We run unstaffed supermarkets and want a trial fleet of self-driving shopping carts. Each cart meets the shopper at the door, drives through the aisles, shows offers and the bill on a touch screen, and weighs what goes into its basket. The basket lifts out, so that the shopper can carry it to a car or a counter. Shoppers will also hold the cart's handle and lean on it. An emergency stop must be within their reach.

The carts work indoors on tiles and sealed concrete, among adults, children and shelves. They cross door sills and ramps, and must stop short of a stair head or dock edge. Goods leak, so a spill must not reach the electrics, and staff must be able to wash what gets dirty. Our technicians change batteries and boards in the shop and should not have to take the body apart. We charge overnight with the chargers we own: 29.4 V, 2 A, on a 5.5 × 2.1 mm plug.

| Need | Target or limit |
|---|---|
| Number | 60 a year |
| Goods | 25 kg, at least 60 litres |
| Weighing | notices a change of 50 g |
| Speed | 1.2 m/s |
| Ramp | 1 in 12 with full load; holds there without power |
| Stop from full speed | within 0.7 m |
| Supply | 24 V; 6 h at a mean draw of 59 W |
| Length × width × height | at most 850 × 550 × 1,350 mm, in any position |
| Empty mass | at most 40 kg |
| Hand leaning on the handle | 200 N down; the front stays on the floor |
| Sill knock on one front wheel | 500 N, level |
| Screen | 10 inch class; tilts from 20° to 55° from upright; stays put under a 5 N touch |

**Design reasoning**

**What the loads ask for**

I budget 30 kg for the empty cart. Adding up the pieces gives nearer 34 kg, so I size the drive for 60 kg with goods. A ramp of 1 in 12 then pulls with 60 × 9.81 × 0.083 = 49 N, and rolling adds about 12 N. The hard cases are people: 200 N down on a handle that stands behind the wheels, and 500 N against one front wheel.

**Layout and main choices**

| Question | Chosen | Alternative, and why it loses |
|---|---|---|
| Wheels | two driven at the rear, two casters in front | Driven wheels amidships with casters at both ends: on a rigid chassis the end casters can lift them at the foot of a ramp, so they need springs |
| Drive | direct hub motors | Geared motors beside the wheels: they take the space of the axle blocks and column foot |
| Scale | one single-point load cell | Four corner cells: four heights to set, and the scale no longer lifts out as one unit |
| Structure | metal chassis, shells as covers | Load-bearing shells: every knock and handle load would pass through plastic joints |
| Large shells | moulded whole | Sintered in sections: each cart would have joints to bond, fill and sand |

The driven axle is 368 mm behind the caster axles. The battery sits forward, over the casters, as a counterweight to the hand on the grip.

**Driving, holding and stopping**

A 165 mm tyre at 835°/s runs at π × 165 × 835/360 = 1,202 mm/s. Climbing steadily takes 61 N × 0.0825 m / 2 = 2.5 N·m a wheel, against 4 N·m rated. Starting uphill at 1 m/s² takes 5 N·m, against a peak of 11 N·m that is available only at low speed.

A spring-applied brake of 3.2 N·m sits between each hub and its axle block. The pair holds 2 × 3.2/0.0825 = 78 N without power, against 49 N.

Each wheel hangs on a hollow 16 mm C45 axle, clamped in a block whose outer face is 60 mm from the tyre's middle. With full load and a hand on the grip a wheel carries about 300 N. That is 18 N·m on a section of about 320 mm³ at the flat, or 56 MPa. The motor lead leaves through the axle's 9 mm bore.

At 2 m/s² the cart stops in 0.36 m, plus 0.12 m for a 0.1 s delay. The front floor sensors look at the floor 700 mm beyond the shell, about 810 mm ahead of the caster axles.

**Casters that meet a sill**

The 500 N acts 64 mm below the middle of the lower swivel bearing, and the wheel's own load of 150 N acts 52 mm behind the swivel axis. The 12 mm stem sees (32 + 8) N·m / 170 mm³ = 235 MPa, hence 42CrMo4. The two 6001 bearings are 37 mm apart, so the lower one takes (500 × 101 + 150 × 52)/37 = 1,576 N. The 4 mm S355 bracket takes 59 N·m. Beside its 70 mm window half its width is 113 mm, so the flat sheet alone would see 59,000 / (113 × 4²/6) = 196 MPa; three turned-up flanges stiffen it.

**A hand on the handle**

The load acts 182 mm behind the handle's joint and 197 mm behind the drive axle. Each arm of the 25 × 1.2 mm steel tube sees 18.2 N·m / 510 mm³ = 36 MPa. A 6 mm cross bar passes this into two welded 30 × 20 mm uprights. I estimate the centre of mass 152 mm ahead of the axle, so the casters lift at about 260 N, or 220 N with the basket out.

**A basket that weighs true and keeps spills**

The basket is polycarbonate sheet with a closed, bonded floor. Its plan area of about 0.152 m² and depth of 481 mm give 73 litres. It rests by its weight on a formed drip cover, whose sloping sides centre it. The basket keeps about 1.4 mm of play on the cover, and the cover about 0.4 mm on the weighing deck. Together that is less than the 3 mm gap to the shells, so a shifted basket does not touch them and falsify the reading. The cover also roofs the scale and the service bay.

The cell is a 100 kg C3 type: 100 kg / 3,000 divisions = 33 g. Four screws stop the weighing deck after 2.5 mm.

**A screen that stays where it is put**

Disc springs press nylon washers on two steel leaves: 4 faces × 700 N × 0.15 × 6.1 mm = 2.6 N·m; I count on 2.5. At 60° the screen's own weight uses about 0.8 N·m, which leaves 10 N at the top edge. A clamp lever would hold harder, but shoppers would force it. A pin in the leaves' notches stops the tilt at 15° and 60°.

**Materials and processes at 60 a year**

| Pieces | Material | Process, and what it asks |
|---|---|---|
| Upper and lower shell, skirt | ABS | injection moulded; 0.6° draft, even walls, a slide for the upper shell's open spine |
| Head, bumpers, screen housing, caster cores | PA12 | sintered; no draft, bearing seats bored |
| Basket | PC | cut flat, bent hot; outline of arcs with short flats between |
| Base plate, decks, scale base | aluminium 6061-T6 | laser cut from 6 mm |
| Caster bracket, handle bar | S355 | laser cut; bracket bent |
| Column | S235, with the S355 bar | sawn, laser cut, welded |
| Hubs, axle blocks, forks, posts | aluminium 6061-T6 | turned or milled |
| Axles; caster stems | C45; 42CrMo4 | turned |
| Drip cover | ABS | thermoformed |

I buy the motor parts, brakes, bearings, tyres, battery, servo driver, load cell, sensors, computer and display.

**Wiring**

A 24 V, 15 Ah pack feeds the driver through a 20 A fuse and a stop relay. The stop button faces the shopper, 925 mm up and about 100 mm ahead of the grip, so within reach. Its first contact drops the relay after about a second, and its second makes the driver brake at once. One trunk with 12 V and CAN climbs the column and passes through the screen's hollow neck. Apart from the lead that joins the two boards, every plug on them differs, so none fits a wrong socket. The load cell's lead hangs in a loop, so the scale lifts out before it is unplugged.

**Assembly and service**

1. Bolt the caster bracket and column to the base plate, then add the posts.
2. Raise the skirt from below; fit the casters and drive wheels.
3. Lower both shells over the column; the deck's screws draw them up.
4. Fit the screen, head, handle and front panel.
5. Put driver, boards and battery in through the 349 × 254 mm bay; close it with scale, drip cover and basket.

To reach the battery and boards, only step 5 is reversed. Two screws from below free a drive wheel with its brake, once its leads are unplugged in the bay.

**Check against the brief**

| Target | Verdict |
|---|---|
| 60 a year | the processes can make them, but the three moulds are not costed; whether they pay at this number has to be worked out first |
| 25 kg, 60 litres | met: 73 litres; the weighing deck backs the floor, with openings of at most 66 mm |
| Basket carried away | not shown: full, it weighs nearly 29 kg, too much for many shoppers; how it gets to the car has to be settled with the buyer, and the floor's bond proof-loaded |
| 50 g | to be tested, also with heavy goods at one end, which tilt the basket toward the spine; the cell's division is 33 g |
| 1.2 m/s; ramp | speed to be measured: 1,202 mm/s leaves nothing for a squashed tyre, so the motors may have to turn faster; ramp met: 2.5 of 4 N·m |
| Hold without power | met: 78 N against 49 N |
| Door sills | doubtful: from rest, 140 N of grip lifts casters that carry 300 N over only 53 × (1 − cos 25°) = 5 mm; the sills' height has to be asked, and higher ones need larger casters |
| Stop in 0.7 m | to be tested: 0.48 m at 2 m/s², but about 0.62 m with full load, and 0.68 m with the ballast too, where the tyres' grip sets the limit; missed at full speed down a ramp of 1 in 12, where full load and ballast need about 1.65 m, so the cart must go down at 0.7 m/s at most |
| Stop before an edge | to be tested: from full speed with full load 0.62 m needed by estimate, or 0.68 m with the ballast, and 0.81 m given, if the sensors read the tiles that far out |
| People and shelves | open: the lidar sees one level, about 295 mm up; what detects overhanging shelves, and the safety rating needed near people, have to be worked out |
| 6 h, 24 V | 360 Wh / 59 W = 6.1 h, so no reserve even with a fresh battery; to be tested. An ageing one will miss it, so a larger pack must go in, which can count as ballast |
| Overnight charge | the socket fits; 15 Ah / 2 A = 7.5 h, plus the taper at the end, and more for a larger pack; to be worked out against the shop's closed hours, which I must ask for |
| Size | met as drawn: 739 × 459 × 1,183 mm at worst; to be measured again with the front guard |
| 40 kg | 34 kg as drawn, by estimate, but not yet shown with the changes: ballast takes about 5 of the 6 kg left, so the front guard must serve as part of it; to be weighed with lip, ballast, rollers and guards. At 40 kg the ramp pulls with 49 × 65/60 = 53 N, which drive and brakes still master |
| Spills kept off the electrics | missed as drawn: basket floor and drip cover are closed, but what runs off the cover lands on the deck's rim and can run into the bay; a raised lip round the bay must hold it back, and its way past the scale base and a drain clear of the electrics below have to be worked out, then tested; the open slots on top of the screen need a shield too |
| Washing | basket and drip cover lift off to be washed; the rest can only be wiped until lip, drain and shield are in |
| 200 N on the handle | met on a level floor by the estimated weights, with only a tenth in hand when the basket is out; missed when the empty cart faces up a ramp of 1 in 12, where the casters lift at about 150 N, or 125 N with the basket out; ballast in the nose must cure this. The grip's lever is 0.27 m there, so it has to add (200 − 125) × 0.27 = 20 N·m: about 5 kg, 0.42 m ahead of the axle. Its place, and the front guard's share in it, have to be worked out, then checked on the ramp and against the longer stop |
| 500 N on a caster | stem, bearings and bracket hold by calculation: 235 of about 750 MPa if the stem is quenched and tempered, 1,576 of 2,360 N static, and 196 of 355 MPa; the whole caster, with its fork, to be proof-loaded |
| Screen | size met, 10.1 inch; range met, 15° to 60°; holding force to be tested |

**Weak spots to cure before the trial**

- Braking takes weight off the rear wheels. With full load, the centre of mass at 0.5 m and a friction of 0.5, I get about 1.44 m/s² and 0.62 m; 5 kg of ballast in the nose makes that 1.28 m/s² and 0.68 m. Both are beyond the 560 mm that floor sensors aimed 450 mm out would give, so the front ones look 700 mm beyond the shell: 700 + 110 = 810 mm. How well they read tiles at that flatter angle, about 20° to the floor, has to be tested; until then the cart must go slower near edges.
- Down a ramp of 1 in 12 the slope takes 9.81 × 0.083 = 0.81 m/s² off that braking. With full load 0.63 m/s² is left and the cart needs about 1.3 m from full speed; with the ballast 0.47 m/s² and 1.65 m. At 0.7 m/s it needs 0.7²/(2 × 0.47) + 0.07 = 0.59 m, so the controller must slow it to that before the ramp's head; this has to be set and tested.
- With the brakes closed, a level backward pull of about 58 N on the grip lifts the casters. There are no anti-tip rollers; two must go behind the drive wheels, at a height to be worked out for sills and ramps.
- Neither bumpers nor sensors notice a foot under the shell. Low guards with switching edges must keep feet from the wheels, front and rear, and also beside the nose, where the casters sweep sideways as the cart turns; their clearance over sills and at the foot of ramps has to be worked out.
- When the cart backs, the casters swing 39 mm ahead of the front bumper. The front guard must reach beyond them, within the 111 mm of length left.

I have yet to build the lip, ballast, rollers, guards, screen shield and larger battery into the model that follows. They all hold up its release, and so do the floor sensors' test, the speed limit for ramps and the open points on people, shelves and sills.

design.py (build123d, millimetres) builds the pieces and their assembly, and ends with product, the parts list, where each made piece names the folder of its shop programs. Its other words: bodies: what moves as one, the first standing still; joins: how the copies of a body hold; joints: a tree, each at 0 in the pose drawn; holds_by: the pair that keeps a setting, or hand, or load; stops: copies that meet at the end of a range; rolls: how it runs on the floor; cables: drawn only; order: each copy with the way it comes from, and how far; show: about six seconds of the product at work; comes_out: pulls right out; along: threaded on before the wire is fixed; carries: the load of its use; yearly: how many are made in a year; spec: the ratings, loads, sizes and flows of such a product; drives: what moves each axis; tools: tool points with their payload; tolerances: datums, sizes and fits that matter, by piece. Part 1 of 4:

FILE: design.py
"""Self-driving supermarket cart: two hub motors, two casters, a weighed basket, a handle and a touch screen.

+x points to the rear, -y is the cart's left side, and x = 0 lies under the basket's hand slots.
"""

from functools import cache
from math import asin, cos, degrees, radians, sin, tan

from build123d import *


# ---- Plan: one outline of arcs. The basket has it as it is, but with a flat rear; shells and plates have it grown and shifted.
PLAN_FRONT = -222
PLAN_ARCS = [(530, 9), (110, 81), (700, 109), (126, 170), (220, 180)]  # radius, heading at its end
PLAN_FLAT = 4  # a flat between two arcs, for the hot bender
WALL = 3
COVE = WALL / 2  # in the mouldings' inside corners
FAR = 1200

# ---- Basket
BASKET_Z, RIM_Z, COLLAR_Z, COLLAR_LAP = 389, 875, 759, 20
BASKET_REAR, BASKET_CORNER, BASKET_SHEET, FLOOR_SHEET = 232, 15, 3, 5
BASKET_SEAM, BASKET_GLUE = 0.2, 0.2  # the rear wall's seam is trimmed on the form; all joints take a gap-filling adhesive
BASKET_FOOT, LEDGE_H = 362, 12  # the wall reaches down round the drip cover, and the floor lies on a ledge
GLUE_GAP = 0.1
SLOT_L, SLOT_H, SLOT_R, SLOT_Z = 132, 47, 14, 820
VENT_X, VENT_Z, VENT_PITCH, VENT_REACH, VENT_FOOT = 14, 485, 24, 195, 156
VENT_SIZES = [19, 19, 19, 19, 18, 17, 15, 13, 11, 9, 7, 5]  # ring by ring, from the middle out
BASKET_LIFT = 85

# ---- Body shells: rows of height, growth of the plan, shift to the rear
BODY_ROWS = [(297, 17, 7), (435, 10, 2.5), (560, 6.5, 1.5), (720, 4, 0.5), (900, 2, 0)]
LOWER_ROWS = [(100, 28.3, 6), (150, 27.7, 6), (195, 26.8, 6), (245, 23.8, 6.5), (289, 18, 7)]
SEAM_Z0, SEAM_Z1, SEAM_GROW, SEAM_SHIFT, SEAM_SHEET, SEAM_HEIGHT = 289, 297, 11.5, 7, 2, 12
SILL_Z, SWEEP_X, SWEEP_A, SWEEP_B, SILL_ROUND = 435, 236, 103, 140, 2.5  # the edge that sweeps up round the basket
SHOULDER = [(247, 886), (266, 859), (293, 812), (322, 755)]
PANEL_GAP = 0.5
DRAFT = 0.6  # degrees on the shells' upright faces
UPPER_WALL = 4.2  # thicker, so that the melt runs all round it
LOWER_EDGE = [(-300, 175, 0), (-100, 175, 45), (-24, 108, 22), (92, 108, 22), (172, 199, 45), (400, 199, 0)]  # x, z, radius
SKIRT_EDGE = [(-300, 144, 0), (-106, 144, 35), (-36, 75, 35), (106, 75, 35), (187, 171, 35), (400, 171, 0)]
SKIRT_ROWS, SKIRT_LAP, SKIRT_ROUND = [(40, 20.8, 6), (230, 22.8, 6)], 10, 12
TUB_GROW, TUB_SHIFT, TUB_HALF, TUB_FRONT, TUB_CORNER, TUB_Z, TUB_FLANGE = 12, 13, 165, -33, 24, 59, 19
BUMPER_ROWS = [(273, 27.5), (275.5, 29), (281, 30), (286, 29), (289, 26.5)]
BUMPER_SHIFT = 6
EDGE_Z, EDGE_H, EDGE_T, EDGE_ENDS, BUMPER_TRAVEL = 281, 10, 6, (-127, 220), 2  # each bumper floats on a switching edge
EDGE_LEADS, EDGE_HOLE = (20, 155), 4  # by heading round the plan
FRONT_BUMPER_EDGE = [(-300, 272, 0), (-119, 272, 16), (-109, 295, 0)]
REAR_BUMPER_EDGE = [(196, 295, 0), (212, 272, 16), (400, 272, 0)]
SONARS, SONAR_Z, SONAR_D = (6, 164), 225, 16  # by heading round the plan
PORT_HEADING, PORT_Z, BUTTON_D, SOCKET_HOLE = 171, 240, 19, 8.3  # power button and charging socket
# Two floor sensors in the nose look down at the floor 700 beyond the shell, and one in the tail 650 beyond it
DROP_HEADING, DROP_Z, DROP_TILT, DROP_SIZE, DROP_AT = 2.5, 250, 26, (14, 10, 14), (0, 1.6, -3.3)
HOLDER_HOLE, HOLDER_FLANGE, HOLDER_SEAT, HOLDER_WALL, PEG_HOLE, PEG_AT = 25, 32, 3.6, 2, 5, -19
POST_HEADINGS, POST_GROW, POST_SHIFT, POST_PAD = (83, 104), -10, 6.3, (40, 304, 328)  # both shells hang from the deck by these posts
POST_RIB = (1.8, 18.5, 100)  # the foot of a rib in the upper shell places each post
LIP_GROW, TONGUE_W, SCREW_BOSS_D, SCREW_BOSS_H = -7, 18, 7, 12  # the lower shell's lip carries a knock on a bumper to the posts
REST_RIBS, RIB_GROW, RIB_T = [(40, LOWER_EDGE[0][1]), (140, LOWER_EDGE[-1][1])], 20, 1.3  # the lower shell stands on the skirt
SKIRT_SCREWS, SKIRT_HOLE, SKIRT_STUD = [(25, -153), (135, -153), (303, -94)], 5.5, (-200, -45)  # skirt on chassis
ARCH_W, ARCH_DRAFT, WHEEL_LIFT = 76, 4, 5  # each wheel comes out sideways with its brake and block
HEAD_SCREWS, PANEL_SCREWS, PANEL_RIB = (850, 930), (450, 650, 850), 9  # heights on the uprights

# ---- Head and handle
PANEL_X, PANEL_Z, HEAD_SPLIT = 240, 392, 247
HEAD_Z0, HEAD_Z1, HEAD_TOP, HEAD_CORNER = 750, 940, 990, 6
HEAD_X, HEAD_A, HEAD_B = 225, 84, 130  # in plan, the part of an ellipse behind the front panel
HEAD_EDGE = 0.6  # the radius of its lower edge, where it meets the sloping shoulder
HEAD_NARROW, HEAD_LEAN = 32, 9  # how far the crown draws in at the sides, and at front and rear
HANDLE_D, HANDLE_Y, HANDLE_ROOT, HANDLE_RISE = 25, 128, (254.5, 922), 7
HANDLE_ARM, HANDLE_DROP, HANDLE_LEG, HANDLE_ARCH, HANDLE_CORNER = 93, 32, 106, 75, 40
HANDLE_WALL, PLUG_FLANGE, PLUG_L, HANDLE_THREAD = 1.2, 3, 35, 22  # a plug with M8 in each end of the tube
GRIP_D, GRIP_WRAP = 35, 0.45  # the grip runs this far round each corner
BOSS_H, BOSS_W, BOSS_FLARE, BOSS_END, CAP_X = 56, 30, 246, 268, 236.5
STOP_Z, STOP_HOLE, SCANNER_Z, SCANNER_SIZE, SCANNER_WALL = 925, 22.3, 968, (42, 26, 24), 8  # stop button and scanner face the shopper
HEAD_SEAT = HEAD_X + HEAD_A + 1

# ---- Screen: x out of the glass, z up along it, about the tilt axis
PIVOT, SCREEN_TILT, TILT_LEAST, TILT_MOST = (268, 0, 1014), 37, 15, 60
SCREEN_W, SCREEN_Z0, SCREEN_Z1, SCREEN_R, SCREEN_WALL = 244, -5, 170, 18, 2.5
SCREEN_FACE, SCREEN_SPLIT, SCREEN_WAIST, SCREEN_BACK, SCREEN_WEDGE, SCREEN_TAPER = 20, 14, 10, -6, 9, 10
SCREEN_PEAK = 6  # the back reaches higher than the glass
CHIN_W, CHIN_R, CHIN_TOP = 140, 16, 36
POD_W, POD_X, POD_Z0, POD_Z1 = 56, -41, 154, 180
GRILLE_X, GRILLE_Z, GRILLE_PITCH, GRILLE_SLOT = -1, 72, (3.8, 9), (6.5, 1.8)
GRILLE_COUNTS = [5, 6, 7, 6, 5]
NECK_D, NECK_Z, NECK_STEP, KNUCKLE_W, NECK_SCREWS, NECK_THREAD = 30, 961, 996, 22, 15, 12
# The trunk and its plug pass up the neck's bore, and through a pocket in front of the hinge pin's waist
NECK_BORE, NECK_SLEEVE, POCKET_FRONT, POCKET_REAR, POCKET_W, POCKET_FLOOR, PIN_WAIST, SWING_TOP = 13, 11.5, -13, 3, 10, -14, 5, 10.5
GLASS_RIM, DISPLAY_SIZE, DISPLAY_VIEW, DISPLAY_Z = 4, (234, 143, 6), (223, 126), 87  # 10.1 inch display
BEZEL_X, BEZEL_Y, BEZEL_PAD, BEZEL_TAB = 9, 88, 3, (9, 8)  # sunk screws through the top and bottom edges
HATCH_SCREWS, HATCH_SEAT, HATCH_BOSS = [(-50, -8.5), (50, -8.5)], 4.5, 12  # they draw the hinge cover on from behind
AIR_SLOT, AIR_PITCH, AIR_COUNT, AIR_AT, TAIL_SLOT, TAIL_AT = (16, 2), 6, 7, (-10, 56), (16, 2.5), (50, 162)  # vents on top; the touch glass's tail
COMPUTER_X, COMPUTER_Z, COMPUTER_HOLES = -10, 128, (58, 49)
SPEAKER_Y, SPEAKER_SIZE, TAG_AT, CAMERA_SIZE = 98, (16, 7, 46), (-16, 75, 130), (14, 44, 15)
# Friction hinge: each nut presses two disc springs to 700 N, for 2.5 N m in all
PIN_D, PIN_SEAT_D, PIN_PRESS, PIN_HALF, PIN_THREAD, WASHER_D, WASHER_T = 8, 12, 0.04, 31, 12.5, 16, 1.6
DISC_SPRING, DISC_FITTED = (8.2, 16, 0.9), 1.07  # DIN 2093 A 16, 1.25 high when free
STOP_PIN_D, STOP_PIN_L, STOP_PIN_R, STOP_PIN_ANGLE, LUG_W = 4, 40, 10.7, -54, 10
LEAF_T, LEAF_R, LEAF_NOTCH, LEAF_BACK, LEAF_FRONT, LEAF_Z0, LEAF_Z1, LEAF_EDGE = 2, 12.5, 8.4, -8.5, 8, 19, 95, 32
LEAF_Y, LEAF_SCREW_Y, LEAF_SCREWS = KNUCKLE_W / 2 + WASHER_T, 25, (46, 88)

# ---- Drive wheels: z outward along the axle, from the middle of the tyre
AXLE_X, TRACK, TYRE_D, TYRE_W, TYRE_ROUND = 240, 406, 165, 50, 15
AXLE_Z = TYRE_D / 2
HUB_D, HUB_FACE, HUB_LIP_D, RING_Z, DISC_D, DISC_Z = 130, 25, 119, 22, 111, 23
DISC_EDGE, DISC_CROWN = 2.5, 1
# Inside the hub motor
HUB_RIM, HUB_BORE, HUB_FLOOR, HUB_RELIEF, COVER_PCD, COVER_SCREWS, HUB_THREAD = -19, 116, 10, 26, 123, 6, 9
BEAD_H, BEAD_FROM, BEAD_TO = 1.5, 3, 13  # a bead on the hub keeps the tyre on
WEB_HOLE, WEB_PCD = 25, 74
COVER_D, COVER_T, COVER_SPIGOT, COVER_RECESS, COVER_BOSS_D, COVER_END = 129, 5, 3, 108, 46, -38
OUTER_BEARING, INNER_BEARING, INNER_SEAT, SEAL = "6002", "6003", -20, (17, 28, 5)
AXLE_D, AXLE_BORE, AXLE_END, AXLE_STEP, AXLE_FLAT, LEAD_D = 16, 9, -101, -40, 6.5, 7
STATOR_SEAT_D, COLLAR_D, COLLAR_FROM, COLLAR_TO = 20, 24, -7, -4
WAVE_WASHER = (17.3, 21.5, 1)  # two nested turns, 2.25 high when free; it loads both bearings with 60 N
COVER_BEARING_TOP = INNER_SEAT - WAVE_WASHER[2]
KEY_W, KEY_L, KEY_Z, KEY_FLOOR, LEAD_SLOT, LEAD_Z, LEAD_FLOOR = 6, 12, 3, 6.5, (11, 7), -13.5, 1
STATOR_D, STATOR_FROM, STATOR_TO, STATOR_SLOTS, AIR_GAP, MAGNETS = 103, -14, 8, 27, 0.5, 30
CODE_RING, CODE_HEAD, CODE_PEGS = (44, 56, 3), (14, 9, 16), [(-4.5, -25), (4.5, -25)]  # the ring lies in a recess of the cover; the head stands on two pegs
# A spring-applied brake between hub and axle block; two pins in the hub's cover drive its disc
BRAKE_D, BRAKE_L, BRAKE_PCD, BRAKE_THREAD, BRAKE_DISC, BRAKE_FLOAT, DRIVE_PCD, DRIVE_DEPTH = 71, 19, 46, 10, 8, 1, 37, 4

# ---- Casters: about the swivel axis, +x trailing
CASTER_X, CASTER_Y, TRAIL, CASTER_D, CASTER_W = -180, 110, 52, 106, 24
CASTER_Z = CASTER_D / 2
CROWN_D, CROWN_Z, FORK_W, FORK_GAP, FORK_END, FORK_CHIN, FORK_THROAT = 38, 110, 45, 30, 10, 86, 85
FORK_RAKE, FORK_TIP_ARC, FORK_ROUND, THROAT_R, CHIN_ROUND, NOSE_ARC = -33, 89, 3, 8, 22, 78
CORE_D, CASTER_COVER_D, CASTER_COVER_T, ARC_R, ARC_W, ARC_SPAN = 86, 94, 2, 33, 4, 84
# Inside the caster
SWIVEL_BEARING, WHEEL_BEARING, STEM_D, STEM_Z, STEM_COLLAR, STEM_THREAD, STEM_TOP = "6001", "608", 12, 90, 17, 10, 172
HOUSING_D, HOUSING_Z, HOUSING_TOP, HOUSING_BORE, FLANGE_D, FLANGE_T, FLANGE_PCD = 36, 113, 158, 24, 60, 7, 48
WHEEL_PIN, SIDE_SPACER, SET_SCREW_Y, GAP_SLANT, GAP_DEPTH = (8, 40), 2.9, 18, 45, 56
PULL_THREAD, SWIVEL_FLOAT = 8, 0.5  # M4 to draw the wheel's pin; the swivel's upper bearing floats in its seat

# ---- Chassis
PLATE_T, BASE_Z, DECK_Z, DECK_GROW, DECK_REAR = 6, 62, 323, -2, 234
BAY_FRONT, BAY_REAR, BAY_W = -138, 211, 254  # battery, boards and driver go in and out through the deck
BASE_TOP, DECK_TOP = BASE_Z + PLATE_T, DECK_Z + PLATE_T
BLOCK_L, BLOCK_W, BLOCK_Y, BLOCK_TOP, BLOCK_PITCH, AXLE_CAP = 56, 36, 125, 5.5, (30, 20), (48, 8)
BLOCK_DOWELS, BLOCK_DOWEL_DEPTH, BRAKE_Z = [(-23, -10), (23, 10)], 6, BLOCK_Y + BLOCK_W / 2 - TRACK / 2
BRACKET_T, BRACKET_R, BRACKET_W, BRACKET_Z, BRACKET_CORNER = 4, 6, 296, 156, 25
BRACKET_FRONT, BRACKET_WEB, BRACKET_FOOT = -210, -27, 8
FLANGE_H, FRONT_FLANGE, SIDE_FLANGE = 28, 210, (BRACKET_FRONT + BRACKET_CORNER, -60)  # turned up beside and ahead of the casters
BRACKET_TOP = BRACKET_Z + BRACKET_T
BRACKET_BOLTS = [(-4, y) for y in (-120, -40, 40, 120)]
BRACKET_WINDOW, WEB_WINDOWS = (-95, 0, 70), [(y, 114, 46) for y in (-90, -30, 30, 90)]
POST_D, POST_THREAD, POST_Y = 16, 15, 137
SHORT_POSTS, MIDDLE_POSTS, REAR_POSTS = ([(x, -POST_Y), (x, POST_Y)] for x in (-120, 45, 165))
LONG_POSTS, SCALE_POSTS = MIDDLE_POSTS + REAR_POSTS, SHORT_POSTS + MIDDLE_POSTS
UPRIGHT_X, UPRIGHT_Y, UPRIGHT_L, UPRIGHT_W, UPRIGHT_WALL, UPRIGHT_R = 272, 50, 30, 20, 1.5, 3
UPRIGHT_FRONT, UPRIGHT_REAR, UPRIGHT_Z0, UPRIGHT_Z1 = UPRIGHT_X - UPRIGHT_L / 2, UPRIGHT_X + UPRIGHT_L / 2, BASE_TOP + PLATE_T, NECK_Z - PLATE_T
FOOT_X, FOOT_SIZE, FOOT_WINDOW, FOOT_BOLTS = 268, (88, 136), (60, 64), [(x, y) for x in (234, 302) for y in (-50, 50)]
SHELF_X, SHELF_W, SHELF_BOLTS = BAY_REAR, 140, [(222, -50), (222, 50)]
NECK_PLATE = (243.5, 293, 130)
BAR_DEPTH, BAR_FULL, EAR_H, EAR_Y, EAR_TIP = 22, 100, 34, 116, 140
BATTERY_X, BATTERY_SIZE, PAD_SIZE, PAD_X, PAD_Y, PAD_T, PAD_SQUEEZED = -113, (150, 170, 80), (20, 130), 18, 65, 5, 3.5  # over the casters, against a hand on the grip
BATTERY_Z = BRACKET_TOP + PAD_SQUEEZED
HAT_T, HAT_FOOT, HAT_SCREW = 2, 17, 11  # both bridges are folded hats
BRIDGE_W, BRIDGE_SPAN, BRIDGE_TAB, BRIDGE_Z = 60, (BATTERY_SIZE[0] + 6, BATTERY_SIZE[1] + 6), 22, BATTERY_Z + BATTERY_SIZE[2] + PAD_SQUEEZED
BRIDGE_PITCH = (30, BRIDGE_SPAN[1] + 2 * HAT_SCREW)
RACK_X, RACK_W, RACK_SPAN, RACK_Z, RACK_WINDOW = 109, 136, 204, 113, (90, 60)
RACK_PITCH = (90, RACK_SPAN + 2 * HAT_SCREW)
DRIVER_X, DRIVER_SIZE, DRIVER_FLANGE, SOCKET_SIZE = 125, (97, 150, 31), 3, (10, 12)
DRIVER_SOCKETS = {"supply": (-1, -40, 18), "bus": (-1, 20, 12), "stop": (-1, 45, 10), "motor": (1, 45, 26), "brake": (1, 20, 10)}  # front or rear, y, width; the rear ones in pairs
DRIVER_SCREWS = [(DRIVER_X + x, y) for x in (-30, 30) for y in (-70, 70)]
LIDAR_X, LIDAR_SIZE, LIDAR_PITCH = -172, (55.6, 41.3), 43
CELL_X, CELL_SIZE, CELL_BOLTS, CELL_PITCH, CELL_SPACER, SPACER_T = 5, (150, 40, 40), 56, (19, 25), 38, 3
FIXED_END, LIVE_END, SCALE_BASE_TOP = -1, 1, DECK_TOP + PLATE_T
CELL_Z = SCALE_BASE_TOP + SPACER_T
SCALE_Z = CELL_Z + CELL_SIZE[2] + SPACER_T
SCALE_GROW, SCALE_CORNER, OVERLOAD_GAP = -18, 8, 2.5  # the rated load closes the gap by 1.7 at most
OVERLOAD_STOPS = [(x, y) for x in (-115, 130) for y in (-90, 90)]
SCALE_BASE_EDGE = [(-134, 150), (-102, 150), (-70, 105), (-6, 105), (27, 150), (59, 150), (145, 105), (145, 70), (59, 70)]  # right half
SCALE_WINDOWS = [(*MIDDLE_POSTS[1], 40), (*SHORT_POSTS[1], 22), (-40, 122, 66), (-160, 45, 56), (105, 128, 44), (172, 50, 60)]  # right half
DRIP_T, DRIP_GROW, DRIP_SLOPE, DRIP_H, DRIP_ROUND = 2, -15, 23, 25, 4
TIE_BASE, TIE_FOOT, PAIR_LOOP, SINGLE_LOOP = 13, 2, 9.2, 5.2
COLUMN_TIES, SENSOR_TIE, SCREEN_TIE = (370, 520, 670, 820), (-58, 118), 70

# ---- Boards: middle on the bridge, size, and where each plug stands on the board
BOARD_T, STANDOFF_H, BOARD_INSET = 1.6, 10, 5
BOARD_Z = RACK_Z + STANDOFF_H
POWER_AT, POWER_SIZE = (RACK_X, -48), (130, 96)
POWER_PLUGS = {"battery": (42, -33), "drive": (-42, -33), "charger": (56, 0), "switch": (56, 20), "stop": (40, 39), "head": (20, 39), "control": (-34, 39)}
CONTROL_AT, CONTROL_SIZE = (RACK_X, 54), (130, 84)
CONTROL_PLUGS = {"power": (-38, -34), "driver": (-10, -34), "bumpers": (19, -34), "scanner": (38, -34), "lidar": (-43, 34), "scale": (-21, 34),
                 "front sonar": (3, 34), "rear sonar": (27, 34), "drop": (47, 34)}

# ---- Standard parts
PITCH = {3: 0.5, 4: 0.7, 6: 1, 8: 1.25, 10: 1.5}
CLEAR = {3: 3.4, 4: 4.5, 6: 6.6, 8: 9}
CAP_HEADS = {3: (5.5, 2.5), 4: (7, 3), 6: (10, 5), 8: (13, 6)}  # ISO 4762: head, key
NUTS = {6: (10, 7), 8: (13, 9.2), 10: (16, 11.4)}  # ISO 7040: flats, height
BEARINGS = {"6001": (12, 28, 8, 17.1), "6002": (15, 32, 9, 20.4), "6003": (17, 35, 10, 22.8), "608": (8, 22, 7, 12.5)}  # bore, outside, width, inner ring
BEARING_PRESS, CORE_PRESS, SHAFT_PRESS, SHAFT_PLAY, SEAT_PLAY = 0.02, 0.08, 0.012, 0.01, 0.02  # N7 in aluminium; in the caster's nylon core; k6 and g6 on a shaft; G7 in a seat
AXLE_JOURNALS = (BEARINGS[OUTER_BEARING][0] + SHAFT_PRESS, BEARINGS[INNER_BEARING][0] - SHAFT_PLAY)
SUNK_HEADS = {3: 6.72, 6: 13.44}  # ISO 10642
INSERT_D, INSERT_L, CLINCH_HOLE = 4, 6, 5.4  # M3 heat-set insert, M4 clinch nut
SMALL_PILOT, SMALL_CLEAR, TUBE_PILOT, TUBE_CLEAR = 2.4, 3.3, 2.8, 4  # for ST2.9 in plastic and ST3.5 in tube
DOWEL_D, DOWEL_L, DOWEL_TIGHT, DOWEL_FREE, DOWEL_RUN_OUT = 4, 10, 3.98, 4.03, 0.6  # ISO 2338 m6, and its reamed holes
EDGE_BREAK, DRILL_POINT = 0.5, 0.3


# ======== Outlines and outer bodies ========

def polar(r, angle, centre=(0, 0)):
    return centre[0] + r * cos(radians(angle)), centre[1] + r * sin(radians(angle))


def plan_arcs(basket=False):
    """The left half of the plan from the front to the rear: centre, radius, first and last heading of each arc."""
    arcs, point, heading = [], (PLAN_FRONT, PLAN_FLAT / 2), 0
    for radius, end in PLAN_ARCS[:3] + [(BASKET_CORNER, 180)] if basket else PLAN_ARCS:
        flat = PLAN_FLAT
        if basket and end == 180:
            flat = (BASKET_REAR - point[0] - radius * (1 + cos(radians(heading)))) / sin(radians(heading))
        centre = polar(radius, heading, polar(flat, heading - 90, point))
        arcs.append((centre, radius, heading, end))
        point, heading = polar(-radius, end, centre), end
    return arcs


def plan(grow=0, shift=0, basket=False):
    with BuildSketch() as outline:
        with BuildLine():
            last = (PLAN_FRONT - grow + shift, 0)
            for (x, y), radius, first, end in plan_arcs(basket):
                start, middle, stop = (polar(-radius - grow, a, (x + shift, y)) for a in (first, (first + end) / 2, end))
                Line(last, start)
                ThreePointArc(start, middle, stop)
                last = stop
            Line(last, (last[0], 0))
            mirror(about=Plane.XZ)
        make_face()
    return outline.face()


def plan_plane(heading, grow, z, side=-1, shift=SEAM_SHIFT):
    """Square to the plan at a heading, with z pointing out of the cart."""
    (x, y), radius = next(arc[:2] for arc in plan_arcs() if heading <= arc[3])
    x, y = polar(-radius - grow, heading, (x + shift, y))
    out = Vector(-cos(radians(heading)), side * sin(radians(heading)), 0)
    return Plane((x, -side * y, z), x_dir=Vector(0, 0, 1).cross(out), z_dir=out)


def scale_outline(grow):
    """The basket's plan, drawn in, with wider rear corners."""
    core = SCALE_GROW - SCALE_CORNER
    with BuildSketch() as outline:
        add(plan(core))
        with Locations((BASKET_REAR + core, 0)):
            Rectangle(FAR, FAR, align=(Align.MIN, Align.CENTER), mode=Mode.SUBTRACT)
        offset(amount=grow - core, kind=Kind.ARC)
    return outline.face()


def prism(grow, shift, z0, z1, basket=False):
    return Solid.extrude(Pos(0, 0, z0) * plan(grow, shift, basket), (0, 0, z1 - z0))


def block(x0=-FAR, x1=FAR, y0=-FAR, y1=FAR, z0=-FAR, z1=FAR):
    return Solid.make_box(x1 - x0, y1 - y0, z1 - z0, Plane((x0, y0, z0)))


def rod(d, start, way, length):
    return Solid.make_cylinder(d / 2, length, Plane(start, z_dir=way))


def peg(plane, d, start, end):
    return Solid.make_cylinder(d / 2, end - start, plane.offset(start))


def both_sides(points):
    return list(points) + [(p[0], -p[1], *p[2:]) for p in points]


def grid(centre, pitch):
    return [(centre[0] + i * pitch[0] / 2, centre[1] + j * pitch[1] / 2) for i in (-1, 1) for j in (-1, 1)]


def pierce(points, d):
    with Locations(*points):
        Circle(d / 2, mode=Mode.SUBTRACT)


def turn(profile):
    """Revolves a list of diameters and heights about z."""
    with BuildSketch(Plane.XZ) as half:
        Polygon(*[(d / 2, z) for d, z in profile], align=None)
    revolve(half.sketch, Axis.Z)


def tap(size, depth, start, way):
    """A blind thread, with three pitches of drilled hole under it."""
    remove(rod(size, start, way, depth), rod(size - PITCH[size], start, way, depth + 3 * PITCH[size]))


def drafted(face, height, angle=DRAFT):
    """Rises from a face, or hangs from it if height is negative; a positive angle narrows it."""
    return Solid.extrude_taper(face, (0, 0, height), angle)


def screw_boss(x, y, z, height):
    """Widens from its free end at z."""
    return Solid.make_cone(SCREW_BOSS_D / 2, SCREW_BOSS_D / 2 + abs(height) * tan(radians(1)), abs(height), Plane((x, y, z), z_dir=(0, 0, height)))


def keep(*shapes):
    add(shapes, mode=Mode.INTERSECT)


def remove(*shapes):
    add(shapes, mode=Mode.SUBTRACT)


@cache
def skin(rows, inset=0):
    """The smooth body through rows of the plan; inset gives the room inside it."""
    return Solid.make_loft([Pos(0, 0, z) * plan(grow - inset, shift).outer_wire() for z, grow, shift in rows])


def upper_skin(inset=0):
    return skin(tuple(BODY_ROWS), inset)


def lower_skin(inset=0):
    return skin(tuple(LOWER_ROWS), inset)


def above(edge, rise=0):
    """All that lies above a side view's edge of straights and radii, moved up square to itself by rise."""
    with BuildPart() as room:
        with BuildSketch(Plane.XZ) as side:
            Polygon(*[(x, z) for x, z, r in edge], (edge[-1][0], FAR), (edge[0][0], FAR), align=None)
            for x, z, r in edge[1:-1]:
                fillet(side.vertices().sort_by_distance((x, z, 0))[0], r)
            if rise:
                offset(amount=-rise, kind=Kind.INTERSECTION)
        extrude(amount=FAR / 2, both=True)
    return room.solid()


def wall_seat(ray):
    """Where a plane's z axis leaves the lower shell, and square to the shell."""
    point, normal = min(lower_skin().find_intersection_points(Axis(ray.origin, ray.z_dir)), key=lambda hit: (hit[0] - ray.origin).length)
    return Plane(point, x_dir=Vector(0, 0, 1).cross(normal), z_dir=normal)


def post_place(heading, side):
    """Upright, on the axis of a shell post, with -y toward the wall."""
    ray = plan_plane(heading, POST_GROW, 0, side, POST_SHIFT)
    return Plane(ray.origin, x_dir=ray.x_dir, z_dir=(0, 0, 1)).location


def basket_bay():
    with BuildPart() as bay:
        with BuildSketch(Plane.XZ):
            with BuildLine():
                sweep_up = EllipticalCenterArc((SWEEP_X - SWEEP_A, SILL_Z + SWEEP_B), SWEEP_A, SWEEP_B, start_angle=270, arc_size=89)
                Polyline(sweep_up @ 1, polar(FAR / 2, 90 - DRAFT, tuple(sweep_up @ 1)), (-FAR, FAR), (-FAR, SILL_Z), sweep_up @ 0)
            make_face()
        extrude(amount=FAR / 2, both=True)
    return bay.solid()


def under_shoulder(inset=0):
    line = [(x - 0.6 * inset, z - inset) for x, z in SHOULDER]
    with BuildPart() as room:
        with BuildSketch(Plane.XZ):
            with BuildLine():
                Spline(*line)
                Polyline(line[-1], (FAR, line[-1][1]), (FAR, 0), (-FAR, 0), (-FAR, line[0][1]), line[0])
            make_face()
        extrude(amount=FAR / 2, both=True)
    return room.solid()


def head_opening():
    """The way through the shoulder, under the head."""
    with BuildPart() as way:
        for z, inset in ((HEAD_Z0, WALL + 2), (HEAD_Z1, WALL - 1)):
            with BuildSketch(Plane.XY.offset(z)), Locations((HEAD_X, 0)):
                Ellipse(HEAD_A - inset, HEAD_B - inset, rotation=180)
        loft(ruled=True)
    return way.solid()


def head_section(z, inset, drawn_in=0):
    lean = HEAD_LEAN * drawn_in ** 2
    with BuildSketch() as section:
        with Locations((HEAD_X, 0)):
            Ellipse(HEAD_A - inset - lean, HEAD_B - inset - HEAD_NARROW * drawn_in, rotation=180)
        with Locations((PANEL_X + inset + lean, 0)):
            Rectangle(FAR, FAR, align=(Align.MIN, Align.CENTER), mode=Mode.INTERSECT)
        fillet(section.vertices().group_by(Axis.X)[0], HEAD_CORNER - inset)
    return Pos(0, 0, z) * section.face()


@cache
def head_body(inset=0):
    """The head: a D in plan, with a crown that draws in all round."""
    rise, last = HEAD_TOP - HEAD_Z1 - inset, radians(80)
    crown = [head_section(HEAD_Z1 + rise * sin(a) / sin(last), inset, (1 - cos(a)) / (1 - cos(last))) for a in (k * last / 5 for k in range(6))]
    with BuildPart() as head:
        extrude(crown[0], amount=HEAD_Z1 - HEAD_Z0, dir=(0, 0, -1))
        loft(crown)
    return head.solid()


def head_front(grow=0):
    """What belongs to the front panel: the head's face, and a tongue that closes the crown up to the neck."""
    return block(x1=HEAD_SPLIT + grow) + block(x1=PIVOT[0] + grow, y0=-NECK_D / 2 - grow, y1=NECK_D / 2 + grow, z0=NECK_Z)


def handle_plane(side):
    """At the end of the handle's arm: z along the arm, x across the cart."""
    return Plane((HANDLE_ROOT[0], side * HANDLE_Y, HANDLE_ROOT[1]), x_dir=(0, 1, 0), z_dir=(cos(radians(HANDLE_RISE)), 0, sin(radians(HANDLE_RISE))))


def handle_corners():
    arch = polar(HANDLE_ARM, HANDLE_RISE, HANDLE_ROOT)
    half = [(x, -HANDLE_Y, z) for x, z in (HANDLE_ROOT, arch, polar(HANDLE_LEG, -HANDLE_DROP, arch))]
    return half + [(x, -y, z) for x, y, z in reversed(half)]


def handle_path():
    """The tube's centre line, straight by straight and bend by bend."""
    corners, edges = [Vector(p) for p in handle_corners()], []
    flange = handle_plane(0).z_dir * PLUG_FLANGE
    last = corners[0] + flange
    for a, b, c, r in zip(corners, corners[1:], corners[2:], (HANDLE_ARCH, HANDLE_CORNER, HANDLE_CORNER, HANDLE_ARCH)):
        way_in, way_out = (b - a).normalized(), (c - b).normalized()
        reach = r * tan(radians(way_in.get_angle(way_out) / 2))
        edges += [Edge.make_line(last, b - way_in * reach), Edge.make_tangent_arc(b - way_in * reach, way_in, b + way_out * reach)]
        last = b + way_out * reach
    return edges + [Edge.make_line(last, corners[-1] + flange)]


def screen_back_x(z):
    return SCREEN_BACK - z * tan(radians(SCREEN_WEDGE))


@cache
def screen_body(inset=0):
    """The screen housing: square behind the glass, then a wedge that tapers to its back."""
    height, middle = SCREEN_Z1 - SCREEN_Z0 - 2 * inset, (SCREEN_Z0 + SCREEN_Z1) / 2
    back = Plane((screen_back_x(middle + SCREEN_PEAK / 2) + inset, 0, middle + SCREEN_PEAK / 2), x_dir=(0, 1, 0), z_dir=(cos(radians(SCREEN_WEDGE)), 0, sin(radians(SCREEN_WEDGE))))
    with BuildPart() as body:
        for x in (SCREEN_FACE - inset, SCREEN_WAIST):
            with BuildSketch(Plane.YZ.offset(x)), Locations((0, middle)):
                RectangleRounded(SCREEN_W - 2 * inset, height, SCREEN_R - inset)
        with BuildSketch(back):
            RectangleRounded(SCREEN_W - 2 * (SCREEN_TAPER + inset), height + SCREEN_PEAK, SCREEN_R - inset)
        loft(ruled=True)
        if not inset:
            fillet(body.faces().sort_by_distance(back.origin)[0].edges(), 4)
            fillet(body.faces().sort_by(Axis.X)[-1].edges(), 2)
    return body.solid()


@cache
def chin_body(inset=0):
    """The barrel round the hinge, running out into the screen's back."""
    with BuildPart() as body:
        with BuildSketch(Plane.XZ):
            with BuildLine():
                top = (screen_back_x(CHIN_TOP) - 1 + inset, CHIN_TOP + inset)
                barrel = CenterArc((0, 0), CHIN_R - inset, 175, 185)
                Polyline(barrel @ 1, (CHIN_R - inset, top[1]), top, barrel @ 0)
            make_face()
        extrude(amount=CHIN_W / 2 - inset, both=True)
        if not inset:
            fillet([e for f in body.faces().filter_by(Axis.Y) for e in f.edges() if e.center().Z < CHIN_TOP - 1 and e.center().X < CHIN_R - 1], 4)
    return body.solid()


@cache
def screen_shell():
    with BuildPart() as shell:
        add([screen_body(), chin_body()])
        remove(screen_body(SCREEN_WALL), chin_body(SCREEN_WALL))
        remove(block(x1=NECK_D / 2 + 0.7, y0=-KNUCKLE_W / 2 - 0.6, y1=KNUCKLE_W / 2 + 0.6, z1=SWING_TOP))  # the neck swings here
    return shell.solid()


def skirt_band(inset):
    """The dark band under the lower shell, with its rolled edge."""
    with BuildPart() as band:
        add(skin(tuple(SKIRT_ROWS), inset))
        keep(above(SKIRT_EDGE, inset))
        fillet([e for e in band.edges() if e.bounding_box().max.Z < SKIRT_ROWS[-1][0] - 1 and e.bounding_box().size.Y < 2 * TUB_HALF - 90], SKIRT_ROUND - inset)
    return band.solid()


def tub_outline(inset):
    with BuildSketch() as outline:
        add(plan(TUB_GROW - inset, TUB_SHIFT))
        with Locations((TUB_FRONT + inset, 0)):
            RectangleRounded(FAR, 2 * (TUB_HALF - inset), TUB_CORNER - inset, align=(Align.MIN, Align.CENTER), mode=Mode.INTERSECT)
        fillet([side.sort_by(Axis.X)[-1] for side in (outline.vertices().group_by(Axis.Y)[k] for k in (0, -1))], TUB_CORNER - inset)
    return outline.face()


@cache
def skirt_form(inset):
    """The tub that reaches down between the wheels, blended into the band with an even wall."""
    with BuildPart() as form:
        add(drafted(Pos(0, 0, TUB_Z + inset) * tub_outline(inset), SKIRT_ROWS[-1][0] - 10 - TUB_Z, -DRAFT))
        fillet(form.faces().sort_by(Axis.Z)[0].edges(), COVE + WALL - inset)
        add(skirt_band(inset))
        fillet(form.edges(Select.NEW), COVE + inset)
    return form.solid()


# ======== Basket: smoked polycarbonate, cut flat, bent hot and bonded ========

def vents():
    """The holes of one side in rings about one point: way along the wall from that point, height, diameter."""
    holes = [(0, VENT_Z, VENT_SIZES[0])]
    for ring, d in enumerate(VENT_SIZES[1:], 1):
        for k in range(3 * ring + 1):
            along, up = polar(ring * VENT_PITCH, 60 * k / ring)
            if abs(along) < min(VENT_REACH, VENT_FOOT + up):
                holes.append((along, VENT_Z + up, d))
    return holes


def side_heading(x, grow=0):
    """The heading at which the long side arc passes x."""
    (centre_x, _), radius, _, _ = plan_arcs()[2]
    return 90 + degrees(asin((x - centre_x) / (radius + grow)))


def vent_heading(along):
    """The heading of a place on the wall, from its way along the outside."""
    _, side_r, side_start, _ = plan_arcs()[2]
    middle = side_heading(VENT_X)
    past = -along - radians(middle - side_start) * side_r - PLAN_FLAT
    return side_start - degrees(past / PLAN_ARCS[1][0]) if past > 0 else middle + degrees(along / side_r)


def basket_ring(outside, z0, z1):
    add(prism(outside, 0, z0, z1, basket=True))
    remove(prism(outside - BASKET_SHEET, 0, z0, z1, basket=True), block(x0=0, y0=-BASKET_SEAM / 2, y1=BASKET_SEAM / 2))


def make_basket_wall():
    with BuildPart() as wall:
        basket_ring(0, BASKET_FOOT, COLLAR_Z + COLLAR_LAP)
        remove(*[peg(plan_plane(vent_heading(along), 0, z, side, 0), d, -2 * BASKET_SHEET, 2) for along, z, d in vents() for side in (-1, 1)])
    return wall.part


def make_basket_collar():
    with BuildPart() as collar:
        basket_ring(BASKET_SHEET + BASKET_GLUE, COLLAR_Z, RIM_Z)
        with BuildSketch(Plane.XZ), Locations((0, SLOT_Z)):
            RectangleRounded(SLOT_L, SLOT_H, SLOT_R)
        extrude(amount=FAR, both=True, mode=Mode.SUBTRACT)
    return collar.part


def make_basket_ledge():
    with BuildPart() as ledge:
        basket_ring(-BASKET_SHEET - BASKET_GLUE, BASKET_Z - LEDGE_H, BASKET_Z)
    return ledge.part


def make_basket_floor():
    """Closed, and sealed all round by its bond: what is spilt stays in the basket."""
    with BuildPart() as floor:
        extrude(plan(-BASKET_SHEET - BASKET_GLUE, basket=True), amount=FLOOR_SHEET, dir=(0, 0, 1))
    return floor.part


# ======== Body: three shells moulded in ABS, each drawn off its core upright ========

POSTS = [post_place(heading, side) for side in (-1, 1) for heading in POST_HEADINGS]
POST_SPOTS = [(post.position.X, post.position.Y) for post in POSTS]
SONAR_SEATS = [wall_seat(plan_plane(heading, 0, SONAR_Z, side)) for side in (-1, 1) for heading in SONARS]
BUTTON_SEAT, SOCKET_SEAT = (wall_seat(plan_plane(PORT_HEADING, 0, PORT_Z, side)) for side in (-1, 1))
DROP_SEATS = [wall_seat(ray) for ray in (plan_plane(DROP_HEADING, 0, DROP_Z, -1), plan_plane(DROP_HEADING, 0, DROP_Z, 1), Plane((DECK_REAR, 0, DROP_Z), z_dir=(1, 0, 0)))]
DROP_PLACE = Location(DROP_AT, (DROP_TILT, 0, 0))
EDGE_SEATS = [wall_seat(plan_plane(heading, 0, EDGE_Z)) for heading in EDGE_LEADS]
WALL_HOLES = [*((seat, SONAR_D + 0.25) for seat in SONAR_SEATS), (BUTTON_SEAT, BUTTON_D + 0.25), (SOCKET_SEAT, SOCKET_HOLE), *((seat, EDGE_HOLE) for seat in EDGE_SEATS),
              *((seat, HOLDER_HOLE) for seat in DROP_SEATS), *((seat.shift_origin(seat.from_local_coords((0, PEG_AT))), PEG_HOLE) for seat in DROP_SEATS)]


def upper_shell_room():
    """Less the ribs that place the posts."""
    thickness, reach, height = POST_RIB
    rib = drafted(Pos(0, -reach - 4, DECK_Z) * Face.make_rect(thickness, 8), height, -DRAFT)
    with BuildPart() as room:
        add(upper_skin(UPPER_WALL))
        keep(under_shoulder(UPPER_WALL))
        remove(*[place * rib for place in POSTS])
    return room.solid()


def upper_shell_body():
    """Solid, with the rounded edge that runs round the basket."""
    bay = basket_bay()
    with BuildPart() as body:
        add(upper_skin())
        keep(under_shoulder())
        remove(bay)
        fillet([e for e in body.edges() if all(bay.shell().distance_to(e @ k) < 0.01 for k in (0, 0.5, 1)) and e.bounding_box().size.Y < 2 * HANDLE_Y], SILL_ROUND)
    return body.solid()


def make_upper_shell():
    with BuildPart() as shell:
        add(upper_shell_body())
        remove(upper_shell_room(), head_opening())
    return shell.part


def make_shell_post():
    """Bonded inside the upper shell; it spaces the lower shell from the deck."""
    width, z0, z1 = POST_PAD
    home = post_place(sum(POST_HEADINGS) / 2, -1).inverse()
    with BuildPart() as post:
        add(block(-width / 2, width / 2, -40, 0, z0, z1))
        remove(home * upper_skin(UPPER_WALL + WALL))
        add([block(-5, 5, -40, 0, z0, DECK_Z), rod(10, (0, 0, SEAM_Z0), (0, 0, 1), DECK_Z - SEAM_Z0)])
        keep(home * upper_skin(UPPER_WALL + 0.2) + block(y0=-10))
        remove(rod(TUBE_CLEAR, (0, 0, SEAM_Z0), (0, 0, 1), DECK_Z), block(-POST_RIB[0] / 2 - 0.2, POST_RIB[0] / 2 + 0.2, z0=DECK_Z))
    return post.part


def make_seam_window():
    """Half of the dark band between the shells: acrylic that passes the lidar's infrared."""
    with BuildPart() as band:
        add(prism(SEAM_GROW, SEAM_SHIFT, -SEAM_HEIGHT / 2, SEAM_HEIGHT / 2))
        remove(prism(SEAM_GROW - SEAM_SHEET, SEAM_SHIFT, -SEAM_HEIGHT, SEAM_HEIGHT), block(y0=-GLUE_GAP))
    return band.part


def lower_shell_room():
    """Open at the top, inside a lip with four tongues; less the tongues' bosses and the ribs that stand on the skirt."""
    lip = SEAM_Z0 - WALL
    with BuildPart() as room:
        add(lower_skin(WALL) & block(z1=lip))
        fillet(room.faces().sort_by(Axis.Z)[-1].edges(), COVE)
        with BuildSketch(Plane.XY.offset(lip)):
            add(plan(LIP_GROW, SEAM_SHIFT))
            with Locations(*POSTS), Locations((0, -15)):
                SlotCenterToCenter(30, TONGUE_W, rotation=90, mode=Mode.SUBTRACT)
        extrude(amount=WALL)
        remove(*[screw_boss(x, y, lip - SCREW_BOSS_H, SCREW_BOSS_H) for x, y in POST_SPOTS])
        add([Pos(x, y, lip - SCREW_BOSS_H) * Solid.make_cone(1.3, 1.1, WALL + SCREW_BOSS_H) for x, y in POST_SPOTS])  # core pins; drilled to size
        for heading, edge in REST_RIBS:
            for side in (-1, 1):
                ray = plan_plane(heading, RIB_GROW + 10, edge + SKIRT_LAP, side)
                remove(drafted(Plane(ray.origin, x_dir=ray.z_dir) * Face.make_rect(20, RIB_T), lip - 10 - ray.origin.Z, -DRAFT))
    return room.solid()


def make_lower_shell():
    with BuildPart() as shell:
        add(lower_skin())
        keep(above(LOWER_EDGE))
        remove(lower_shell_room())
        remove(*[peg(seat, d, -2 * WALL, 1) for seat, d in WALL_HOLES], *[rod(TUBE_PILOT, (x, y, SEAM_Z0), (0, 0, -1), 20) for x, y in POST_SPOTS])
    return shell.part


def make_sensor_holder():
    """Bonded flush into the lower shell from inside; its peg sets which way the sensor looks."""
    w, h, depth = DROP_SIZE
    with BuildPart() as holder:
        add(DROP_PLACE * block(-w / 2 - HOLDER_WALL, w / 2 + HOLDER_WALL, -h / 2 - HOLDER_WALL, h / 2 + HOLDER_WALL, -depth, 0))
        keep(block(z1=-HOLDER_SEAT))
        with BuildSketch(Plane.XY.offset(-HOLDER_SEAT)):
            Circle(HOLDER_FLANGE / 2)
            SlotCenterPoint((0, PEG_AT / 2), (0, PEG_AT), 2 * PEG_HOLE)
        extrude(amount=-HOLDER_WALL)
        with BuildSketch():
            Circle(HOLDER_HOLE / 2 - GLUE_GAP)
            with Locations((0, PEG_AT)):
                Circle(PEG_HOLE / 2 - GLUE_GAP)
        extrude(amount=-HOLDER_SEAT)
        remove(DROP_PLACE * block(-w / 2 - 0.2, w / 2 + 0.2, -h / 2 - 0.2, h / 2 + 0.2))
    return holder.part


def brake_arches():
    with BuildPart() as arches:
        with BuildSketch(Plane.XZ):
            with BuildLine():
                arch = CenterArc((AXLE_X, AXLE_Z + WHEEL_LIFT), ARCH_W / 2, ARCH_DRAFT, 180 - 2 * ARCH_DRAFT)
                Polyline(arch @ 1, polar(AXLE_Z, 270 - ARCH_DRAFT, tuple(arch @ 1)), polar(AXLE_Z, 270 + ARCH_DRAFT, tuple(arch @ 0)), arch @ 0)
            make_face()
        extrude(amount=TRACK / 2, both=True)
    return arches.solid()


def skirt_body():
    with BuildPart() as body:
        add(skirt_form(0))
        remove(brake_arches())
    return body.solid()


def skirt_room():
    """Open below, inside a flange that lies under the base plate, and where the casters pass."""
    ceiling, studs = SKIRT_EDGE[0][1], both_sides([SKIRT_STUD])
    with BuildPart() as room:
        with BuildSketch(Plane.XY.offset(TUB_Z)):
            add(tub_outline(TUB_FLANGE))
            with Locations(*both_sides(SKIRT_SCREWS)):
                Circle(SKIRT_HOLE / 2)
        extrude(amount=WALL)
        with BuildSketch(Plane.XY.offset(ceiling)):
            with Locations(*both_sides([(CASTER_X, -CASTER_Y)])):
                Circle(FLANGE_D / 2 + 2)
        extrude(amount=WALL + 1)
        add(skirt_form(WALL))
        remove(*[screw_boss(x, y, BRACKET_Z, ceiling + WALL - BRACKET_Z) for x, y in studs])
        add([rod(TUBE_PILOT, (x, y, BRACKET_Z), (0, 0, -1), 10) for x, y in studs])
    return room.solid()


def make_skirt():
    with BuildPart() as skirt:
        add(skirt_body())
        remove(skirt_room())
        remove(above(LOWER_EDGE, SKIRT_LAP))
    return skirt.part


# ======== Head and trim: sintered PA12, filled and painted ========

def edge_band(play=0):
    return lower_skin(-EDGE_T) & block(z0=EDGE_Z - EDGE_H / 2 - play, z1=EDGE_Z + EDGE_H / 2 + play)


def bumper(edge, reach):
    """A channel over the switching edge, clear of the shell by the switch's travel."""
    with BuildPart() as strip:
        add(skin(tuple((z, grow, BUMPER_SHIFT) for z, grow in BUMPER_ROWS)))
        keep(above(edge))
        remove(lower_skin(-BUMPER_TRAVEL))
        remove(edge_band(0.3) & reach)
    return strip.part


def make_front_bumper():
    return bumper(FRONT_BUMPER_EDGE, block(x1=EDGE_ENDS[0] + BUMPER_TRAVEL))


def make_rear_bumper():
    return bumper(REAR_BUMPER_EDGE, block(x0=EDGE_ENDS[1] - BUMPER_TRAVEL))


def handle_ways(ahead):
    """Room for the ends of the handle, the ears that carry them, and their bolts."""
    for side in (-1, 1):
        root = handle_plane(side)
        yield peg(root, HANDLE_D + 1.5, -PLATE_T, 60)
        yield root.location * block(-22, 22, -EAR_H / 2 - 2.5, EAR_H / 2 + 2.5, -PLATE_T - ahead, 1)


def make_head_cover():
    with BuildPart() as cover:
        add(head_body())
        remove(head_body(WALL), under_shoulder(-PANEL_GAP))
        fillet(cover.edges().filter_by(lambda e: e.bounding_box().size.Y > WALL).group_by(lambda e: e.bounding_box().min.Z, tol_digits=1)[0], HEAD_EDGE)
        spots = [(UPRIGHT_REAR, side * UPRIGHT_Y, z) for side in (-1, 1) for z in HEAD_SCREWS]  # sunk screws on the uprights
        add([rod(13, spot, (1, 0, 0), 60) & head_body(1) for spot in spots])
        remove(*[rod(TUBE_CLEAR, spot, (1, 0, 0), 60) for spot in spots], *[rod(8, (x + WALL, y, z), (1, 0, 0), 60) for x, y, z in spots])
        add(rod(36, (HEAD_SEAT, 0, STOP_Z), (-1, 0, 0), 6))
        w, h, depth = SCANNER_SIZE
        add(block(HEAD_SEAT - SCANNER_WALL, HEAD_SEAT, -w / 2 - 4, w / 2 + 4, SCANNER_Z - h / 2 - 4, SCANNER_Z + h / 2 + 4))
        remove(rod(STOP_HOLE, (HEAD_SEAT, 0, STOP_Z), (-1, 0, 0), 10), block(HEAD_SEAT - depth, FAR, -w / 2 - 0.2, w / 2 + 0.2, SCANNER_Z - h / 2 - 0.2, SCANNER_Z + h / 2 + 0.2))
        remove(head_front(PANEL_GAP), rod(NECK_D + 2, (PIVOT[0], 0, NECK_Z), (0, 0, 1), 60))
        remove(*handle_ways(20))
    return cover.part


def make_front_panel():
    with BuildPart() as panel:
        add(head_body())
        remove(head_body(WALL))
        keep(head_front())
        remove(under_shoulder(-PANEL_GAP), rod(NECK_D + 2, (PIVOT[0], 0, NECK_Z), (0, 0, 1), 60))
        remove(*handle_ways(1), *[peg(handle_plane(side), CAP_HEADS[8][0] + 2, -30, 0) for side in (-1, 1)])
        shoulder_z = SHOULDER[0][1]
        add(block(PANEL_X, PANEL_X + WALL, z0=PANEL_Z, z1=shoulder_z - UPPER_WALL - 1) & upper_skin(UPPER_WALL + PANEL_GAP))
        add(block(PANEL_X, PANEL_X + WALL, 7 - HEAD_B, HEAD_B - 7, shoulder_z - 10, shoulder_z + 1))
        add([block(PANEL_X, PANEL_X + PANEL_RIB, y - 1, y + 1, PANEL_Z, shoulder_z - 10) for y in (-2 * UPRIGHT_Y, 0, 2 * UPRIGHT_Y)])
        add([block(PANEL_X, PANEL_X + PANEL_RIB, -2 * UPRIGHT_Y, 2 * UPRIGHT_Y, z - 1, z + 1) for z in PANEL_SCREWS])
        spots = [(PANEL_X, side * UPRIGHT_Y, z) for side in (-1, 1) for z in PANEL_SCREWS]
        add([rod(13, spot, (1, 0, 0), UPRIGHT_FRONT - PANEL_X) for spot in spots])
        remove(*[rod(TUBE_CLEAR, spot, (1, 0, 0), 60) for spot in spots], *[rod(8, spot, (1, 0, 0), UPRIGHT_FRONT - WALL - PANEL_X) for spot in spots])
    return panel.part

# ======== Handle ========

def make_handle():
    with BuildPart() as handle:
        with BuildSketch(handle_plane(-1).offset(PLUG_FLANGE)):
            Circle(HANDLE_D / 2)
            Circle(HANDLE_D / 2 - HANDLE_WALL, mode=Mode.SUBTRACT)
        sweep(path=Wire(handle_path()))
    return handle.part


def handle_plug_profile():
    spigot = HANDLE_D - 2 * (HANDLE_WALL + GLUE_GAP)
    return [(HANDLE_D, 0), (HANDLE_D, PLUG_FLANGE), (spigot, PLUG_FLANGE), (spigot, PLUG_L - 1), (spigot - 2, PLUG_L)]


def make_handle_plug():
    with BuildPart() as plug:
        turn([(0, 0), *handle_plug_profile(), (0, PLUG_L)])
        tap(8, HANDLE_THREAD, (0, 0, 0), (0, 0, 1))
    return plug.part


def make_grip():
    left, straight, right = handle_path()[3:6]
    path = Wire([left.trim(1 - GRIP_WRAP, 1), straight, right.trim(0, GRIP_WRAP)])
    with BuildPart() as grip:
        with BuildSketch(Plane(path @ 0, z_dir=path % 0)):
            Circle(GRIP_D / 2)
            Circle(HANDLE_D / 2, mode=Mode.SUBTRACT)
        sweep(path=path)
    return grip.part


@cache
def make_handle_root_left():
    """The flared cover over the handle's joint; it stays on the handle, and slides over the ear."""
    root = handle_plane(-1)
    with BuildPart() as cover:
        for x in (PANEL_X, BOSS_FLARE):
            with BuildSketch(Plane.YZ.offset(x)), Locations((-HANDLE_Y, HANDLE_ROOT[1])):
                SlotOverall(BOSS_H, BOSS_W, rotation=90)
        with BuildSketch(Plane.YZ.offset(BOSS_END)), Locations((-HANDLE_Y, HANDLE_ROOT[1] + 1.5)):
            SlotOverall(HANDLE_D + 7, HANDLE_D + 4, rotation=90)
        loft(ruled=True)
        remove(block(y0=-HANDLE_Y))
        remove(peg(root, HANDLE_D + 2 * GLUE_GAP, 0, 40))
        with BuildSketch(root.offset(0.3)), Locations((HANDLE_Y - EAR_TIP + EAR_H / 2, 0)):
            Circle(EAR_H / 2 + 0.4)
        extrude(amount=-30, mode=Mode.SUBTRACT)
    return cover.part


def make_handle_root_right():
    with BuildPart() as cover:
        add(make_handle_root_left())
        mirror(about=Plane.XZ, mode=Mode.REPLACE)
    return cover.part


def make_handle_cap():
    with BuildPart() as cap:
        with BuildSketch(Plane.YZ):
            SlotOverall(BOSS_H, BOSS_W, rotation=90)
        extrude(amount=PANEL_X - CAP_X)
        fillet(cap.faces().sort_by(Axis.X)[0].edges(), 1.5)
        remove(rod(CAP_HEADS[8][0] + 4, (PANEL_X - CAP_X, 0, -1.5), (-1, 0, 0), 1))
    return cap.part


# ======== Screen ========

def chin_part(gap=0):
    return block(x1=gap, y0=-CHIN_W / 2 - gap - 0.2, y1=CHIN_W / 2 + gap + 0.2, z1=CHIN_TOP + gap + 0.2)


def bezel_part(gap=0):
    return block(x0=SCREEN_SPLIT - gap) + block(x0=PANEL_GAP - gap, y0=-CHIN_W / 2 - gap - 0.2, y1=CHIN_W / 2 + gap + 0.2, z1=gap - 1)


def screen_bosses(spots, top, within):
    add([rod(8, (top, y, z), (-1, 0, 0), 60) & within for y, z in spots])
    remove(*[rod(SMALL_PILOT, (top, y, z), (-1, 0, 0), 9) for y, z in spots])


def bezel_seats():
    """On the housing's bottom and top edges, with z pointing out."""
    return [Plane((BEZEL_X, side * BEZEL_Y, z), x_dir=(1, 0, 0), z_dir=(0, 0, way)) for z, way in ((SCREEN_Z0, -1), (SCREEN_Z1, 1)) for side in (-1, 1)]


def hatch_seats():
    return [Plane((0, y, z), x_dir=(0, 1, 0), z_dir=(1, 0, 0)) for y, z in HATCH_SCREWS]


def insert_hole(seat):
    return peg(seat, INSERT_D, -INSERT_L - 1, 0)


def make_screen_back():
    inside = screen_body(1)
    with BuildPart() as back:
        add(screen_shell())
        remove(chin_part(1), bezel_part(0.3))
        with BuildSketch(Plane.YZ.offset(POD_X)), Locations((0, (POD_Z0 + POD_Z1) / 2)):
            RectangleRounded(POD_W, POD_Z1 - POD_Z0, 6)
        extrude(amount=CAMERA_SIZE[0] + 1)
        with BuildSketch(Plane.YZ.offset(POD_X)), Locations((0, (POD_Z0 + POD_Z1) / 2 - 2)):
            Rectangle(CAMERA_SIZE[1] + 0.4, CAMERA_SIZE[2] + 0.4)
        extrude(amount=CAMERA_SIZE[0] + 2, mode=Mode.SUBTRACT)
        for y in (-LEAF_SCREW_Y, LEAF_SCREW_Y):  # ribs that carry a hand's push from the top edge to the leaves
            add([block(-60, COMPUTER_X - 2, y - 1, y + 1, LEAF_SCREWS[0], FAR) & inside, block(-60, LEAF_FRONT - 2 * LEAF_T, y - 1, y + 1, *LEAF_SCREWS) & inside])
        screen_bosses([(side * LEAF_SCREW_Y, z) for side in (-1, 1) for z in LEAF_SCREWS], LEAF_FRONT - LEAF_T, inside)
        screen_bosses(grid((0, COMPUTER_Z), COMPUTER_HOLES), COMPUTER_X, inside)
        for seat in bezel_seats():
            half, head = BEZEL_TAB[0] / 2, SUNK_HEADS[3] / 2
            add(seat.location * block(-half, half, -half, half, -BEZEL_PAD, -1))
            remove(peg(seat, CLEAR[3], -BEZEL_PAD, 0), peg(seat, 2 * head, -0.2, 2), Solid.make_cone(head, 0.5, head - 0.5, Plane(seat.offset(-0.2).origin, z_dir=-seat.z_dir)))
        with BuildSketch(Plane.XY.offset(SCREEN_Z1 - BEZEL_PAD)), Locations(*both_sides([AIR_AT])), GridLocations(0, AIR_PITCH, 1, AIR_COUNT):
            SlotOverall(*AIR_SLOT)
        extrude(amount=10, mode=Mode.SUBTRACT)
        for side in (-1, 1):  # ribs that carry the speakers
            add(block(-60, GRILLE_X + 8, side * (SPEAKER_Y - 1) - 1, side * (SPEAKER_Y - 1) + 1, GRILLE_Z - 20, GRILLE_Z + 20) & inside)
        add(block(-60, TAG_AT[0], TAG_AT[1] - 8, TAG_AT[1] + 8, TAG_AT[2] - 10, TAG_AT[2] + 10) & inside)
        for side in (-1, 1):
            with BuildSketch(Plane.XZ.offset(side * (SPEAKER_Y + SPEAKER_SIZE[1]))):
                for row, count in enumerate(GRILLE_COUNTS):
                    with Locations((GRILLE_X + (row - 2) * GRILLE_PITCH[0], GRILLE_Z)), GridLocations(0, GRILLE_PITCH[1], 1, count):
                        SlotOverall(*GRILLE_SLOT, rotation=90)
            extrude(amount=side * 30, mode=Mode.SUBTRACT)
    return back.part
